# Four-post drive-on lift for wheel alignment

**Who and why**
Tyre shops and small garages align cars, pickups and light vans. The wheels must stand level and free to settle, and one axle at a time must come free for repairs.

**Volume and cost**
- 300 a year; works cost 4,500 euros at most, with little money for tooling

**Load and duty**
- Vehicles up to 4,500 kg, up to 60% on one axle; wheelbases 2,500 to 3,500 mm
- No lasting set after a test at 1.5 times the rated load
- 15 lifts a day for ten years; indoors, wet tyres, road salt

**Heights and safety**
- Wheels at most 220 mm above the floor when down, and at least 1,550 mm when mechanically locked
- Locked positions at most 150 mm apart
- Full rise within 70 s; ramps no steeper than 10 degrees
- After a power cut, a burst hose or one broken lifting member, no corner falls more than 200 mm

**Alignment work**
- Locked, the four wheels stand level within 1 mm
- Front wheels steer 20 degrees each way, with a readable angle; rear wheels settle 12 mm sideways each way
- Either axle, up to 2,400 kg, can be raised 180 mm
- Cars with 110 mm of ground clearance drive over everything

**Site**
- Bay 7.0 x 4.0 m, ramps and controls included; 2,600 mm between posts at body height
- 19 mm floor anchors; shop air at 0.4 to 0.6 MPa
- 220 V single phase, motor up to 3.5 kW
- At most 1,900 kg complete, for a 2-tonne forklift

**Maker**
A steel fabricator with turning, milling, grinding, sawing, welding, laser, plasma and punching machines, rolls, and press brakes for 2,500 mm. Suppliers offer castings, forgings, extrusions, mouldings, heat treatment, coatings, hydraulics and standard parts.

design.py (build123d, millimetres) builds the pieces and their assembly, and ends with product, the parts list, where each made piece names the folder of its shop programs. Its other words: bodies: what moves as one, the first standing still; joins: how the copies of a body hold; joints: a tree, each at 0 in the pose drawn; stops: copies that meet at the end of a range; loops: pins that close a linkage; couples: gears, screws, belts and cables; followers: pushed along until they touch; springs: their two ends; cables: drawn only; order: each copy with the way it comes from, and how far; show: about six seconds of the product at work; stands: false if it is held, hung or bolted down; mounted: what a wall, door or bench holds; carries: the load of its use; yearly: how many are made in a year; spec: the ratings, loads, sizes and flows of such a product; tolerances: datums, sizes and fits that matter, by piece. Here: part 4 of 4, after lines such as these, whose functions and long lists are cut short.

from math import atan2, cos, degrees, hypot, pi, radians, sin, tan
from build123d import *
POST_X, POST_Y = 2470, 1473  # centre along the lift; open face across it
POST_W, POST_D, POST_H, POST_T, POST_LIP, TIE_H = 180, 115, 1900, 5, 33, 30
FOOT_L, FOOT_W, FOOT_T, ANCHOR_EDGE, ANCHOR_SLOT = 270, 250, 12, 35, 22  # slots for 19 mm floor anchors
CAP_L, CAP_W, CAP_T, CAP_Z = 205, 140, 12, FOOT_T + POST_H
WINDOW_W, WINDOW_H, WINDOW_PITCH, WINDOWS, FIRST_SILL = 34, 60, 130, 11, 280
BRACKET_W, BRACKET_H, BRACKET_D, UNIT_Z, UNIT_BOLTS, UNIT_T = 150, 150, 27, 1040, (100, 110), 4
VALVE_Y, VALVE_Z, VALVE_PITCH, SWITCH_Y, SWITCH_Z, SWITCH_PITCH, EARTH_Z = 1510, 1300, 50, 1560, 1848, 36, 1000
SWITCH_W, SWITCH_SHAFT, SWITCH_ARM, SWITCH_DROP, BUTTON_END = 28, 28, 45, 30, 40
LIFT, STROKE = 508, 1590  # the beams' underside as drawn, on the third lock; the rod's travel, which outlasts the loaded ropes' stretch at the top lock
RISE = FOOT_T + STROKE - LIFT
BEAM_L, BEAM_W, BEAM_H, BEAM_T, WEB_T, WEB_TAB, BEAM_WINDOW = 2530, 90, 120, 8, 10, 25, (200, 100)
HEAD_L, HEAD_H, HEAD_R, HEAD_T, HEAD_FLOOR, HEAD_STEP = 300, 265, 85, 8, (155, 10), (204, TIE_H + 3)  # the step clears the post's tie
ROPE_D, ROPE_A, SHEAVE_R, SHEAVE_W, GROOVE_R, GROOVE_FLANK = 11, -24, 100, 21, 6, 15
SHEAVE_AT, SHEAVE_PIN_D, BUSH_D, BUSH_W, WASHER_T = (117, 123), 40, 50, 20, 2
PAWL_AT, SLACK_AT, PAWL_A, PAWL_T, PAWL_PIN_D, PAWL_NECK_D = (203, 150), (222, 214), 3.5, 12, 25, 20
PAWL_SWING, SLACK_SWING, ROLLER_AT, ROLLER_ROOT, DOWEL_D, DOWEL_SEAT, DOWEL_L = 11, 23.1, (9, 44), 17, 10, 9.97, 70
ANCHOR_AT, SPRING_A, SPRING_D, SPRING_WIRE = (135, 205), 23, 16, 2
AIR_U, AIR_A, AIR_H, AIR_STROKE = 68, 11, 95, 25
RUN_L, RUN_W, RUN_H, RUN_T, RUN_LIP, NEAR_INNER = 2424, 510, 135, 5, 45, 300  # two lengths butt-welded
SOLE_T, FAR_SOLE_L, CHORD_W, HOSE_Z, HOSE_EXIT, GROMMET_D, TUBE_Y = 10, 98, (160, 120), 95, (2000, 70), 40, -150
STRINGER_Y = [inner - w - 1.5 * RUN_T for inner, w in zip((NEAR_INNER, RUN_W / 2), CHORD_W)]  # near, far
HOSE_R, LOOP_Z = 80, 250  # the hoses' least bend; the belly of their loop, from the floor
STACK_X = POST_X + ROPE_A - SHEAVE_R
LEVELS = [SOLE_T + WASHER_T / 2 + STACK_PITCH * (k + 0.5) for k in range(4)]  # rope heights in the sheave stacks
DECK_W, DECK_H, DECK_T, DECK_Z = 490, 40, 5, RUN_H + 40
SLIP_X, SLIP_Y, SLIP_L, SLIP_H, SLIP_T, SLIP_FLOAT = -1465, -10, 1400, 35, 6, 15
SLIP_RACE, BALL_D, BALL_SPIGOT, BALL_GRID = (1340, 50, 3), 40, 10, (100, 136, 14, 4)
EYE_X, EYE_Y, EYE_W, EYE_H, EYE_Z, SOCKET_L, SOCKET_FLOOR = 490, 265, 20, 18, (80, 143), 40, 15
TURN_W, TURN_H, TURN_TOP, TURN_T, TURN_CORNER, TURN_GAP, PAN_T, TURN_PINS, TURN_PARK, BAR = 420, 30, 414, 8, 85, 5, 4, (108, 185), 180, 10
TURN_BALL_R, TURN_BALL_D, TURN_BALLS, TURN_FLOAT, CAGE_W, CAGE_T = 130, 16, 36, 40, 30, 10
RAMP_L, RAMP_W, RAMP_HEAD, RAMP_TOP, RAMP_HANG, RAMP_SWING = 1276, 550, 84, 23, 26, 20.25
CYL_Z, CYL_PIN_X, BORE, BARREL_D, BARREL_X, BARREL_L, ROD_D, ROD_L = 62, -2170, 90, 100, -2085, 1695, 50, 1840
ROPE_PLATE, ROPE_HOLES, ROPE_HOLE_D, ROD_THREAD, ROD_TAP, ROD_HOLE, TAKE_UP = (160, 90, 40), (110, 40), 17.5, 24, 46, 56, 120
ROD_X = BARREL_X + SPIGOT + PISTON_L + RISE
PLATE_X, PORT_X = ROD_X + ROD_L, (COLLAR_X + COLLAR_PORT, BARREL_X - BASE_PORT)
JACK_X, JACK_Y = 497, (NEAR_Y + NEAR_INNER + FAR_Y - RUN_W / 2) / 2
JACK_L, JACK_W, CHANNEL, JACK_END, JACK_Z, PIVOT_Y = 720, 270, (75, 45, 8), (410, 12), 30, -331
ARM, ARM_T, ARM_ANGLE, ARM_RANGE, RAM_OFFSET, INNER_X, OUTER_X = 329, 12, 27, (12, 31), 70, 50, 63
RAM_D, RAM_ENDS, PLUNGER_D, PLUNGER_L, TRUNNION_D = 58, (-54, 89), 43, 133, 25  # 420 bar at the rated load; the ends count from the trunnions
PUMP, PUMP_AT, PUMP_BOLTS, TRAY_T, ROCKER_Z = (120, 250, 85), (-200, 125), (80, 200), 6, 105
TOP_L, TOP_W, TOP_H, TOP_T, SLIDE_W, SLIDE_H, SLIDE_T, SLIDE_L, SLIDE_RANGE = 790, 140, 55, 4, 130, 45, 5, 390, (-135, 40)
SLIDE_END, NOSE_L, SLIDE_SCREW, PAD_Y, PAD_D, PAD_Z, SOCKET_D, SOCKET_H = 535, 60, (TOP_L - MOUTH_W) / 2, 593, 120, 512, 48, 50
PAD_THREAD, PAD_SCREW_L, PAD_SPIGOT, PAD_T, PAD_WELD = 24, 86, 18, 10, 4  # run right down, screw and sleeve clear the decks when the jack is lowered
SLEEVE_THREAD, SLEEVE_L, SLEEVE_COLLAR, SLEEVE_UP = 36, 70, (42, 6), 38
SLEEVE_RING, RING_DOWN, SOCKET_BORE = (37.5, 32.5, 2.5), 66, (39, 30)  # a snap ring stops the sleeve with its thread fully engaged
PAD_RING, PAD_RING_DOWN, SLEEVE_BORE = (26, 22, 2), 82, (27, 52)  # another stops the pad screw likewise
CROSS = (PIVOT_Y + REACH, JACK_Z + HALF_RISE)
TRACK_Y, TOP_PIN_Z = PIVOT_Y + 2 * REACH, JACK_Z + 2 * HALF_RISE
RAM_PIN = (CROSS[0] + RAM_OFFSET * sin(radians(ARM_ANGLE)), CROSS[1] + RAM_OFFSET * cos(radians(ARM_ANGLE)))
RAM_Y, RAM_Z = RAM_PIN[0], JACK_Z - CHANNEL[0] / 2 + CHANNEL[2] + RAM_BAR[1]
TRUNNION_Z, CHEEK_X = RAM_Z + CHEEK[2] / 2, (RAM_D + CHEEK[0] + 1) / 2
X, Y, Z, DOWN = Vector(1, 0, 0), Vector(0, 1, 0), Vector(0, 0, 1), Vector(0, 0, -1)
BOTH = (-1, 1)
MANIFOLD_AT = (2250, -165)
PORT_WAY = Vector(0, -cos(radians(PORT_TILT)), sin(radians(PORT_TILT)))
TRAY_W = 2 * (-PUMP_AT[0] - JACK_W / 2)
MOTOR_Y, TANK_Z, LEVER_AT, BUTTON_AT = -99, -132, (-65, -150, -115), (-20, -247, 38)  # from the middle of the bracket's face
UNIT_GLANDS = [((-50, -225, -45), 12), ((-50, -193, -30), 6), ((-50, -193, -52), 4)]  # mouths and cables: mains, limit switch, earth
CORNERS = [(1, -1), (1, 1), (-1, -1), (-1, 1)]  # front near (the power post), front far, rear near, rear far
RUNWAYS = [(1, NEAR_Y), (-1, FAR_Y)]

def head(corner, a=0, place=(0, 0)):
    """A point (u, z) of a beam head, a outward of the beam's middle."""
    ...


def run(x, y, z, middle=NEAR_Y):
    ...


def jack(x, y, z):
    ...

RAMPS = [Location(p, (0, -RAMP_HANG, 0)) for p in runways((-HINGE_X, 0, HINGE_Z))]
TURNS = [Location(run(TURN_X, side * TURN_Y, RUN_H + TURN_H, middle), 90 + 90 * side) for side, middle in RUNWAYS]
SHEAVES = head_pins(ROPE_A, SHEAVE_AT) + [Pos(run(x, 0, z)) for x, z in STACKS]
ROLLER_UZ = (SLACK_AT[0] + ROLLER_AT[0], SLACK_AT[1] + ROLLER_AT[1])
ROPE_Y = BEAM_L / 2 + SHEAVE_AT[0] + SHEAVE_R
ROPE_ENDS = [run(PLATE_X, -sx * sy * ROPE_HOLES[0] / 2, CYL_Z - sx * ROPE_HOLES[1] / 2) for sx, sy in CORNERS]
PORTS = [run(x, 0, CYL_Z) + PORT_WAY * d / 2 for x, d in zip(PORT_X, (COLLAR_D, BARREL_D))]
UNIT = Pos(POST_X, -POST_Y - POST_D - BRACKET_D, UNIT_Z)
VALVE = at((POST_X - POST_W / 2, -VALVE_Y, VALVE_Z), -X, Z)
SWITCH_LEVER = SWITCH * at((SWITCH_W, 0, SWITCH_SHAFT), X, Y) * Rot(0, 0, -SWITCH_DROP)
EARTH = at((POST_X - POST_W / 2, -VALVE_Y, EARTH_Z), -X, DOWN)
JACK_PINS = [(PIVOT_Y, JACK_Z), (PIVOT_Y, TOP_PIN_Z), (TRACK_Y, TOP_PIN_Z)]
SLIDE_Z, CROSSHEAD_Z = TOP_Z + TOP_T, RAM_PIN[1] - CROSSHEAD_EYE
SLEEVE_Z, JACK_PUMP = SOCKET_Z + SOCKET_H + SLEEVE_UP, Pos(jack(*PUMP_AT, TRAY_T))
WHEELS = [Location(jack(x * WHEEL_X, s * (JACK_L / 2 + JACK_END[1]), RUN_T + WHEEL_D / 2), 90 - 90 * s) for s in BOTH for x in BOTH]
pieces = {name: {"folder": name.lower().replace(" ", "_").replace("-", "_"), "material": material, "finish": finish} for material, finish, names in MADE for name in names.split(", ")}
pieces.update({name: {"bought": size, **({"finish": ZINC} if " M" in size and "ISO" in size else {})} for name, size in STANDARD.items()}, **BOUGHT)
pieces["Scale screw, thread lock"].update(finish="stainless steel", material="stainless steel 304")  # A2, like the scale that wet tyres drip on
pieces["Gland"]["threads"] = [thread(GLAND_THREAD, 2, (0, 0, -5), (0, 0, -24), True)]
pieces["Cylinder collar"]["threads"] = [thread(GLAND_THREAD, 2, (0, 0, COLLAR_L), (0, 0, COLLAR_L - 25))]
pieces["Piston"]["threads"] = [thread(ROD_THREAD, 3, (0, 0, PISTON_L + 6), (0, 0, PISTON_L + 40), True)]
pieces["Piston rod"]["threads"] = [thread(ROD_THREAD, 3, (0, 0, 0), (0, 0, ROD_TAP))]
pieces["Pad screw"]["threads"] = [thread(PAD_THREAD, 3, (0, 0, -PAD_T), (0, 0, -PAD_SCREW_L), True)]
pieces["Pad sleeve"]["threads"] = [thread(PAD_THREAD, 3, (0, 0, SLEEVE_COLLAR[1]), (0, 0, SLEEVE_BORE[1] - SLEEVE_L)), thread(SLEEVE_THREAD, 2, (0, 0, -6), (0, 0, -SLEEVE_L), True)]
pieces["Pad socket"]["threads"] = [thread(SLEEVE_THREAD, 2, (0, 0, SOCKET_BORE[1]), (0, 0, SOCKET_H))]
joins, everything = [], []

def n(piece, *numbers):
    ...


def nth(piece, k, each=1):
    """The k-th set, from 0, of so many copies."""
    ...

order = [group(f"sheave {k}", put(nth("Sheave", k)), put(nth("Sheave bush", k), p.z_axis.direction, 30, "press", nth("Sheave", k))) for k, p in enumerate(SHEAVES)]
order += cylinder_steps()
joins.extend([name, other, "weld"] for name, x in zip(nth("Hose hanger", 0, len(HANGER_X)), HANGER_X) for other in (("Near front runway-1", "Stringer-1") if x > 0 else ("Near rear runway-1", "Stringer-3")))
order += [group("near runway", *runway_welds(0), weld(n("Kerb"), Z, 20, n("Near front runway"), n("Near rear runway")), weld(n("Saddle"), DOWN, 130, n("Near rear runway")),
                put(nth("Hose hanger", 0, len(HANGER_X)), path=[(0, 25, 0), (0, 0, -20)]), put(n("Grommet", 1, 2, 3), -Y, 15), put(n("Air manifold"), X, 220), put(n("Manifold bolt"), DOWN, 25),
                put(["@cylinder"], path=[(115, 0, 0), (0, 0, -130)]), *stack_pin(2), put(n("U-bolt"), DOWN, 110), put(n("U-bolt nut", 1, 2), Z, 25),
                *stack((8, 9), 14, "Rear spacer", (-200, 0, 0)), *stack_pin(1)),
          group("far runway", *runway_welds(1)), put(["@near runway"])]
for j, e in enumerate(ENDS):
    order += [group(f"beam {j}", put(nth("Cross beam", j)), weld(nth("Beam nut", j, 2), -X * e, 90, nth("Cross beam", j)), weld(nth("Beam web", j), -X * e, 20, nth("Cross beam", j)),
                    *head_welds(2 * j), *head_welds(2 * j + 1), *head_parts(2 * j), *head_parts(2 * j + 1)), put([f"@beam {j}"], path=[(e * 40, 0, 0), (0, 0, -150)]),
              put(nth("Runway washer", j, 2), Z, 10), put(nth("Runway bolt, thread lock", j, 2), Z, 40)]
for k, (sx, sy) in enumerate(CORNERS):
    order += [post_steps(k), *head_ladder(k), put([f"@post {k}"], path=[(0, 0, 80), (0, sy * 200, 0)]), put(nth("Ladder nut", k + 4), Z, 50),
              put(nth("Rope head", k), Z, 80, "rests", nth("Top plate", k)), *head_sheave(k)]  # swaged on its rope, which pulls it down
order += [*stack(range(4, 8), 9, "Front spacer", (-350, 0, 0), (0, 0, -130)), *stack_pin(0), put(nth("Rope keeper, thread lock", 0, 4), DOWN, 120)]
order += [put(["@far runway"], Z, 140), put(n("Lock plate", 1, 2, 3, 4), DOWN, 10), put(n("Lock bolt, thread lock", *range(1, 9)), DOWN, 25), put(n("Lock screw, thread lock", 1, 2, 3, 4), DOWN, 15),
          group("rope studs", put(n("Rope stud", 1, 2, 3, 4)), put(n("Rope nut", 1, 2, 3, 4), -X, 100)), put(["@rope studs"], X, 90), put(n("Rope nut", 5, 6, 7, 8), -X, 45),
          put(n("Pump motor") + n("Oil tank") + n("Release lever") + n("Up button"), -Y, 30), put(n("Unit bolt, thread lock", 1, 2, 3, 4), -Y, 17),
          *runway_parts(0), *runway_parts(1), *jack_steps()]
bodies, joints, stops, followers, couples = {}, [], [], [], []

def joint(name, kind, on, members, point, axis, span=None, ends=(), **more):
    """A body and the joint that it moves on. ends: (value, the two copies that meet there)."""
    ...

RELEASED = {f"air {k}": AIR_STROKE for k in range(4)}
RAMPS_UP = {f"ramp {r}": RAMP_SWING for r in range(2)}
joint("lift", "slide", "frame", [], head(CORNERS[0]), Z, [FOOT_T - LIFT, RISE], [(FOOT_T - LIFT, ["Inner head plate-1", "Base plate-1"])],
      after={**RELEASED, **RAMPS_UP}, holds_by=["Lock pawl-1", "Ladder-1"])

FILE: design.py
joint("rod", "slide", "lift", n("Piston") + n("Piston seal") + n("Guide ring") + n("Piston rod") + n("Rope plate") + n("Rod bolt, thread lock") + nth("Rope stud", 0, 4) + nth("Rope nut", 0, 8),
      run(ROD_X, 0, CYL_Z), -X, [FOOT_T - LIFT, RISE], [(RISE, ["Piston-1", "Cylinder base-1"]), (FOOT_T - LIFT, ["Piston-1", "Gland-1"])],
      holds_by=["Pump motor-1", "Release lever-1"])  # the power unit's check and release valves trap the oil
couples.append({"follows": "lift", "drive": "rod", "ratio": 1, "cable": True})
SHEAVE_WAYS = [-sx * sy for sx, sy in CORNERS] + [1, -1, 1, -1] + [-1, 1]  # heads, front stack, rear stack
for k, place in enumerate(SHEAVES):
    joint(f"sheave {k}", "hinge", "lift", nth("Sheave", k) + nth("Sheave bush", k), place.position, place.z_axis.direction)
for k, c in enumerate(CORNERS):
    pawl, across = nth("Lock pawl", k)[0], X * c[1]
    joint(f"air {k}", "slide", "lift", nth("Air rod", k), head(c, AIR_A, (AIR_U, AIR_H)), Z, [0, AIR_STROKE], holds_by="load", after={"lift": 12})
    joint(f"pawl {k}", "hinge", "lift", [pawl], head(c, PAWL_A, PAWL_AT), -across, [0, PAWL_SWING], [(0, [pawl, *nth("Head pin", k)])])
    followers.append({"joint": f"pawl {k}", "between": [pawl, *nth("Ladder", k), *nth("Air rod", k), *nth("Head pin", k)], "toward": -1})
    joint(f"slack pawl {k}", "hinge", "lift", nth("Slack pawl", k) + nth("Roller dowel", k) + nth("Rope roller", k), head(c, PAWL_A, SLACK_AT), across, [0, SLACK_SWING],
          [(SLACK_SWING, nth("Slack pawl", k) + nth("Head bridge", k))], holds_by="load")  # the taut rope holds it against its spring, and the roller turns on its dowel
joint("release lever", "hinge", "frame", n("Release lever"), (UNIT * Pos(LEVER_AT)).position, X, [0, 15], holds_by="hand")
joint("up button", "slide", "frame", n("Up button"), (UNIT * Pos(BUTTON_AT)).position, Y, [0, 4], holds_by="hand")
joint("air button", "slide", "frame", n("Air button"), VALVE.position, X, [0, 4], holds_by="hand")

joint("limit switch", "hinge", "frame", n("Switch lever"), SWITCH_LEVER.position, X, [0, 45])  # opens at 15 degrees, 42 above the top lock; 30 degrees of overtravel
followers.append({"joint": "limit switch", "between": ["Switch lever-1", "Inner head plate-1"], "toward": -1})
for r, (side, middle) in enumerate(RUNWAYS):
    end_plate = n(("Near end plate", "Far end plate")[r], 2)
    joint(f"ramp {r}", "hinge", "lift", nth("Ramp", r) + nth("Ramp rib", r, 4) + nth("Toe roller", r, 2) + nth("Toe pin", r, 2) + nth("Toe clip", r, 2)
          + nth("Hinge pin", r, 2) + nth("Hinge clip", r, 2) + nth("Hinge clip", r + 2, 2), RAMPS[r].position, Y, [0, RAMP_SWING],
          [(0, n("Ramp rib", 4 * r + 1) + end_plate)], holds_by="load")  # it hangs by its weight until the floor lifts it, and the rollers turn on their pins
    joint(f"slip plate {r}", "slide", "lift", nth("Slip plate", r) + nth("Slip tongue", r, 2) + nth("Slip race", r, BALL_GRID[3]) + nth("Pin eye", r, 2), run(SLIP_X, 0, DECK_Z, middle), Y, [-SLIP_FLOAT, SLIP_FLOAT])  # on balls that roll in their units
    joint(f"turnplate float {r}", "slide", "lift", nth("Turnplate slide", r), TURNS[r].position, X, [-TURN_FLOAT, TURN_FLOAT])
    joint(f"turnplate {r}", "turn-slide", f"turnplate float {r}", nth("Turnplate top", r) + nth("Turnplate pivot", r) + nth("Pivot washer", r) + nth("Pivot clip", r) + nth("Turnplate scale", r)
          + nth("Scale screw, thread lock", r, 2), TURNS[r].position, Y, {"slide": [-TURN_FLOAT, TURN_FLOAT], "turn": [-180, 180]}, about=tuple(Z))
    for j, s in enumerate(BOTH):
        joint(f"slip pin {2 * r + j}", "slide", "lift", nth("Slip pin", 2 * r + j), run(SLIP_X + s * EYE_X, -side * EYE_Y, DECK_Z, middle), Z, [0, 90], loose=True)
        joint(f"turnplate pin {2 * r + j}", "slide", "lift", nth("Turnplate pin", 2 * r + j), (TURNS[r] * Pos(s * TURN_PINS[0], TURN_PINS[1])).position, Z, [0, 40], loose=True)


def ram_travel(angle):
    c, s = cos(radians(angle)), sin(radians(angle))
    return hypot(PIVOT_Y + ARM * c + RAM_OFFSET * s - RAM_Y, JACK_Z + ARM * s + RAM_OFFSET * c - TRUNNION_Z) - RAM_PIN[1] + TRUNNION_Z


BEAM_FACE = POST_X - BEAM_W / 2
joint("jack", "slide", "lift", n("Jack rail", 1, 2) + n("Jack end", 1, 2) + n("Jack seat", 1, 2) + n("Jack foot", 1, 2) + n("Ram bar") + n("Jack lug", 1, 2) + n("Latch rack", 1, 2) + nth("Wheel unit", 0, 4)
      + nth("Wheel bolt", 0, 8) + n("Ram cheek", 1, 2) + nth("Ram screw", 0, 4) + n("Pump tray") + n("Jack pump") + nth("Pump bolt, thread lock", 0, 4) + n("Jack pin") + n("Jack clip", 1, 2),
      jack(0, 0, 0), X, [JACK_W / 2 + TRAY_W - BEAM_FACE - JACK_X, BEAM_FACE - JACK_END[0] / 2 - JACK_X], lifts_off=True)
joint("pump rocker", "hinge", "jack", n("Pump rocker"), (JACK_PUMP * Pos(0, 0, ROCKER_Z)).position, X, [-8, 8], holds_by="hand")
for k, w in enumerate(WHEELS):
    joint(f"jack wheel {k}", "hinge", "jack", nth("Jack wheel", k), w.position, Y)
joint("trunnions", "hinge", "jack", n("Ram"), jack(0, RAM_Y, TRUNNION_Z), X)
joint("ram", "slide", "trunnions", n("Ram plunger") + n("Crosshead") + n("Crosshead screw, thread lock"), jack(0, RAM_Y, TRUNNION_Z), Z, [ram_travel(a) for a in ARM_RANGE],
      holds_by=["Jack pump-1", "Pump rocker-1"], after={"latch": 25})  # the pump's check and release valves trap the oil
joint("inner arms", "hinge", "jack", n("Inner arm", 1, 2) + n("Inner tie") + n("Jack pin", 3) + n("Jack roller", 1, 2) + n("Jack clip", 5, 6), jack(0, *JACK_PINS[0]), X)
joint("outer arms", "hinge", "inner arms", n("Outer arm", 1, 2) + n("Outer tie") + n("Scissor pin", 1, 2) + n("Ram pin") + nth("Large clip", 0, 4) + n("Track axle")
      + n("Axle spacer", 1, 2) + n("Spacer screw, thread lock", 1, 2) + n("Track roller", 1, 2), jack(0, *CROSS), X)
joint("top beam", "hinge", "outer arms", n("Top beam") + n("Jack lug", 3, 4) + n("Track keeper") + n("Square pad", 1, 2)
      + n("Mouth bar", 1, 2) + n("Slide screw, thread lock", 1, 2) + n("Jack pin", 2) + n("Jack clip", 3, 4), jack(0, *JACK_PINS[1]), X)
joint("latch", "hinge", "outer arms", n("Latch hook", 1, 2) + n("Latch handle"), jack(0, TRACK_Y, JACK_Z), -X, [0, 25], [(0, ["Latch hook-1", "Latch rack-1"])], holds_by="hand")
for j, s in enumerate(BOTH):
    arm = nth("Slide arm", j)
    joint(f"slide arm {j}", "slide", "top beam", arm + nth("Arm nose", j) + nth("Nose web", j) + nth("Pad socket", j), jack(0, s * TOP_L / 2, SLIDE_Z), Y * s, SLIDE_RANGE,
          [(v, arm + nth("Slide screw, thread lock", j)) for v in SLIDE_RANGE])
    ends = [(z - SLEEVE_UP) * 360 / 2 for z in (0, RING_DOWN - SLEEVE_RING[2] - SOCKET_H + SOCKET_BORE[1])]
    joint(f"pad sleeve {j}", "screw", f"slide arm {j}", nth("Pad sleeve", j) + nth("Sleeve ring", j), jack(0, s * PAD_Y, SLEEVE_Z), Z, ends,
          [(end, nth(piece, j) + nth("Pad socket", j)) for end, piece in zip(ends, ("Pad sleeve", "Sleeve ring"))], pitch=2)
    ends = [(SLEEVE_Z - PAD_Z + z) * 360 / 3 for z in (SLEEVE_COLLAR[1] + PAD_T, SLEEVE_BORE[1] - SLEEVE_L + PAD_RING_DOWN - PAD_RING[2])]
    joint(f"pad {j}", "screw", f"pad sleeve {j}", nth("Pad screw", j) + nth("Pad ring", j) + nth("Pad disc", j) + nth("Round pad", j), jack(0, s * PAD_Y, PAD_Z), Z, ends,
          [(end, nth(piece, j) + nth("Pad sleeve", j)) for end, piece in zip(ends, ("Pad disc", "Pad ring"))], pitch=3)
loops = [{"type": "slot", "between": pair, "at": tuple(jack(0, *place)), "axis": tuple(X), "along": tuple(Y)}
         for pair, place in ((["jack", "outer arms"], (TRACK_Y, JACK_Z)), (["top beam", "inner arms"], JACK_PINS[2]))]
loops.append({"between": ["ram", "outer arms"], "at": tuple(jack(0, *RAM_PIN)), "axis": tuple(X)})

FIXED = ("Power post", "Post", "Base plate", "Top plate", "Top doubler", "Earth", "Ladder", "Rope head", "Unit", "Pump motor", "Oil tank", "Air valve", "Valve screw", "Limit switch", "Switch screw", "Cable gland")
moving = {name for members in bodies.values() for name in members}
frame = [name for name in everything if name.startswith(FIXED)]
bodies["lift"] = [name for name in everything if name not in moving and name not in frame]


def on(body, *points):
    return [[body, tuple(p), tuple(Vector(way).normalized())] for p, way in points]


def wrap(centre, start, end, r=SHEAVE_R):
    """A quarter turn, as round a sheave, from the radius 'start' to the radius 'end'."""
    return [(centre + (start * cos(a) + end * sin(a)) * r, end * cos(a) - start * sin(a)) for a in (0, pi / 4, pi / 2)]


def rope(k):
    """8 x K26 compacted, steel core, grade 1960, 106 kN (five times the worst corner's load): from the top plate, under the head's sheave and round the stacks, to the rope plate"""
    sx, sy = c = CORNERS[k]
    points = wrap(head(c, ROPE_A, SHEAVE_AT), Y * sy, DOWN) + wrap(run(sx * STACK_X, 0, LEVELS[k % 2]), X * sx, -Y * sy)
    if sx < 0:
        front = run(STACK_X, 0, LEVELS[5 - k])
        points += wrap(front, -Y * sy, X) + wrap(front, X, Y * sy)[1:]
    return {"d": ROPE_D, "finish": "steel", "through": on("frame", ((sx * (POST_X + ROPE_A), sy * ROPE_Y, CAP_Z + CAP_T - BUTTON_END), DOWN)) + on("lift", *points) + on("rod", (ROPE_ENDS[k] + X * (TAKE_UP + 80), -X))}


def slack(k):
    """Hoses and air tube hang free between post and runway, in a loop that reaches both ends of the travel; its belly rises with the lift"""
    return [((POST_X - 180 - 15 * k, -POST_Y - 190 - 15 * k, UNIT_Z - 230), DOWN), ((POST_X - 320, -POST_Y, LOOP_Z - 15 * k), (-3, 4, 0))]


def hose(k, d):
    """From the valve block, through the runway's side and a stringer, to a port of the cylinder"""
    entry, bend = run(HOSE_EXIT[0] + 6 * k - 6, -RUN_W / 2, HOSE_EXIT[1] + 4 - 13 * k), run(PORT_X[k], 0, CYL_Z) + PORT_WAY * (STRINGER_Y[0] + 10)
    return {"d": d, "finish": "black rubber", "through": on("frame", ((UNIT * Pos(-65, -63 - 25 * k, -115)).position, -X), *slack(k))
            + on("lift", *wrap(entry - X * HOSE_R, X, Y, HOSE_R), *wrap(bend + X * HOSE_R, PORT_WAY, -X, HOSE_R), (PORTS[k] + PORT_WAY * 42, -PORT_WAY))}


def air_tube(k):
    """From the manifold, through the beam's window, to an air cylinder"""
    sx, sy = c = CORNERS[k]
    start = run(MANIFOLD_AT[0] + sx * 30, MANIFOLD_AT[1] + sy * 6, SOLE_T + 20)
    return {"d": 6, "finish": "black plastic", "through": on("lift", (start, X * sx), *[(run(sx * x, TUBE_Y + 4 * sy, BEAM_H / 2), X * sx) for x in (2380, 2440)],
                                                             (run(sx * (POST_X + AIR_A), TUBE_Y + 50 * sy, BEAM_H / 2), Y * sy), (head(c, AIR_A, (AIR_U - 12, HEAD_FLOOR[1] + 15)), Y * sy))}


WALL_X = POST_X - POST_W / 2
cables = [rope(k) for k in range(4)] + [hose(0, 14), hose(1, 8)] + [air_tube(k) for k in range(4)] + [
    {"d": 6, "finish": "black plastic", "through": on("frame", ((WALL_X - 12, -VALVE_Y, VALVE_Z - 35), DOWN), *slack(-1))
     + on("lift", (run(HOSE_EXIT[0] + 8, -RUN_W / 2, HOSE_EXIT[1] + 8), Y), (run(MANIFOLD_AT[0], MANIFOLD_AT[1] - 12, SOLE_T + 20), Y))},
    {"d": 6, "finish": "black rubber", "through": on("frame", ((WALL_X + POST_T + 5, -SWITCH_Y, SWITCH_Z), -X), ((WALL_X - 24, -SWITCH_Y, SWITCH_Z), -X), ((WALL_X - 40, -SWITCH_Y, SWITCH_Z - 70), DOWN), ((WALL_X - 6, -SWITCH_Y, UNIT_Z + 60), DOWN),
                                                    ((UNIT * Pos(UNIT_GLANDS[1][0])).position, X))},  # two cores, in series with the button and the contactor's coil
    {"d": 4, "finish": "green plastic", "through": on("frame", ((UNIT * Pos(UNIT_GLANDS[2][0])).position, -X), ((WALL_X - 20, -POST_Y - 110, EARTH_Z - 70), Y), ((EARTH * Pos(19, 0, 2)).position, Z))},  # the frame's earth
    {"d": 12, "finish": "black rubber", "through": on("frame", ((UNIT * Pos(UNIT_GLANDS[0][0])).position, -X), ((WALL_X - 20, -POST_Y - 90, UNIT_Z - 250), DOWN), ((WALL_X - 10, -POST_Y - 40, FOOT_T + 90), DOWN),
                                                     ((WALL_X - 60, -POST_Y - 30, FOOT_T + 18), (-2, 0, -1)), ((WALL_X - 150, -POST_Y - 20, 6), -X))},  # mains, 3 x 2.5 mm2 from a fused isolator
    {"d": 8, "finish": "black plastic", "through": on("frame", ((WALL_X - 12, 18 - VALVE_Y, VALVE_Z), Y), ((WALL_X - 8, -POST_Y - 6, VALVE_Z - 120), DOWN), ((WALL_X - 8, -POST_Y - 12, FOOT_T + 90), DOWN),
                                                      ((WALL_X - 60, -POST_Y - 6, FOOT_T + 18), (-2, 0, -1)), ((WALL_X - 150, -POST_Y, 4), -X))}]  # shop air, filtered and at 0.4 to 0.6 MPa
PUMP_Y = [PUMP_AT[1] + s * PUMP[1] / 2 for s in BOTH]
cables += [
    {"d": 8, "finish": "black rubber", "through": on("jack", (jack(PUMP_AT[0], PUMP_Y[0], 70), -Y), (jack(-150, -50, 76), X), (jack(-82, 10, 70), (0, 1, -0.5)), (jack(-50, 85, 37), X))
     + on("trunnions", (jack(0, RAM_Y + RAM_D / 2 + 4, TRUNNION_Z), -Y))},  # 700 bar hose from the pump, under the arms, to the ram
    {"d": 8, "finish": "black plastic", "through": on("jack", (jack(PUMP_AT[0] - 30, PUMP_Y[1], 50), Y), (jack(PUMP_AT[0] - 40, PUMP_Y[1] + 60, 10), DOWN))
     + on("frame", ((JACK_X + PUMP_AT[0] - 40, 0, 4), -Y))}]  # the workshop's air line, plugged into the pump while the jack is used


def pull(travel):
    """The rod's travel, and the turn that the ropes give each sheave."""
    return {"rod": travel, **{f"sheave {k}": way * degrees(travel / SHEAVE_R) for k, way in enumerate(SHEAVE_WAYS)}}


def steer(angle):
    """Both turnplates turn, and float fore and aft as the tyres swing 50 from their kingpins."""
    return {name: value for r, s in enumerate(BOTH) for name, value in ((f"turnplate {r}.turn", angle), (f"turnplate float {r}", -s * 50 * sin(radians(angle))))}

RATED, JACK_RATED, RELIEF = 53400, 26500, 200  # N, N, bar
TOE_DOWN, TOP_LOCK = -83, (WINDOWS - 3) * WINDOW_PITCH
show = [
    (0.2, {**pull(12), "latch": 25}), (0.2, {**RELEASED, "air button": 4, "release lever": 15, "pump rocker": -8}),
    (0.6, {**pull(TOE_DOWN), "ram": ram_travel(ARM_RANGE[0])}), (0.6, {**pull(FOOT_T - LIFT), **RAMPS_UP, "pump rocker": 0}),
    (0.2, {**dict.fromkeys(RELEASED, 0), "air button": 0, "release lever": 0, "up button": 4}), (0.4, {**pull(TOE_DOWN), **dict.fromkeys(RAMPS_UP, 0)}), (1.6, pull(TOP_LOCK + 43)),
    (0.4, {"up button": 0, "release lever": 15}), (0.2, {**pull(TOP_LOCK), "pump rocker": 8, **{f"turnplate pin {k}": 40 for k in range(4)}}),
    (0.9, {"release lever": 0, "ram": 0, **steer(20)}), (0.7, {"latch": 0, "pump rocker": 0, **steer(-20)})]

product = {
    "name": "Four-post alignment vehicle lift", "yearly": 300, "pieces": pieces, "bodies": {"frame": frame, **bodies}, "joins": joins,
    "joints": joints, "stops": stops, "loops": loops, "couples": couples, "followers": followers, "cables": cables, "order": order,
    "springs": [{"copy": f"Pawl spring-{k + 1}", "from": ["lift", tuple(head(c, SPRING_A, ANCHOR_AT))], "to": [f"slack pawl {k}", tuple(head(c, SPRING_A, ROLLER_UZ))]} for k, c in enumerate(CORNERS)],
    "show": [{"move": move, "seconds": seconds} for seconds, move in show],
    "carries": [{"on": n("Turnplate top", 1, 2) + n("Slip plate", 1, 2), "newtons": RATED}, {"on": n("Round pad", 1, 2), "newtons": JACK_RATED}],
    "spec": {"grams": 1573500, "volts": 220, "watts": 3000, "loads": [{"in": "Barrel-1", "bar": RELIEF}],
             "work": [{"drive": "rod", "by": "fluid", "out": "lift", "travel": STROKE, "newtons": RATED, "rated": RELIEF / 10 * pi / 4 * (BORE ** 2 - ROD_D ** 2)}]},
    "tolerances": {"Sheave": {"features": [{"at": [BUSH_D / 2, 0, SHEAVE_W / 2], "size": "H7"}]}},
    "stands": False, "mounted": n("Base plate", 1, 2, 3, 4),
}
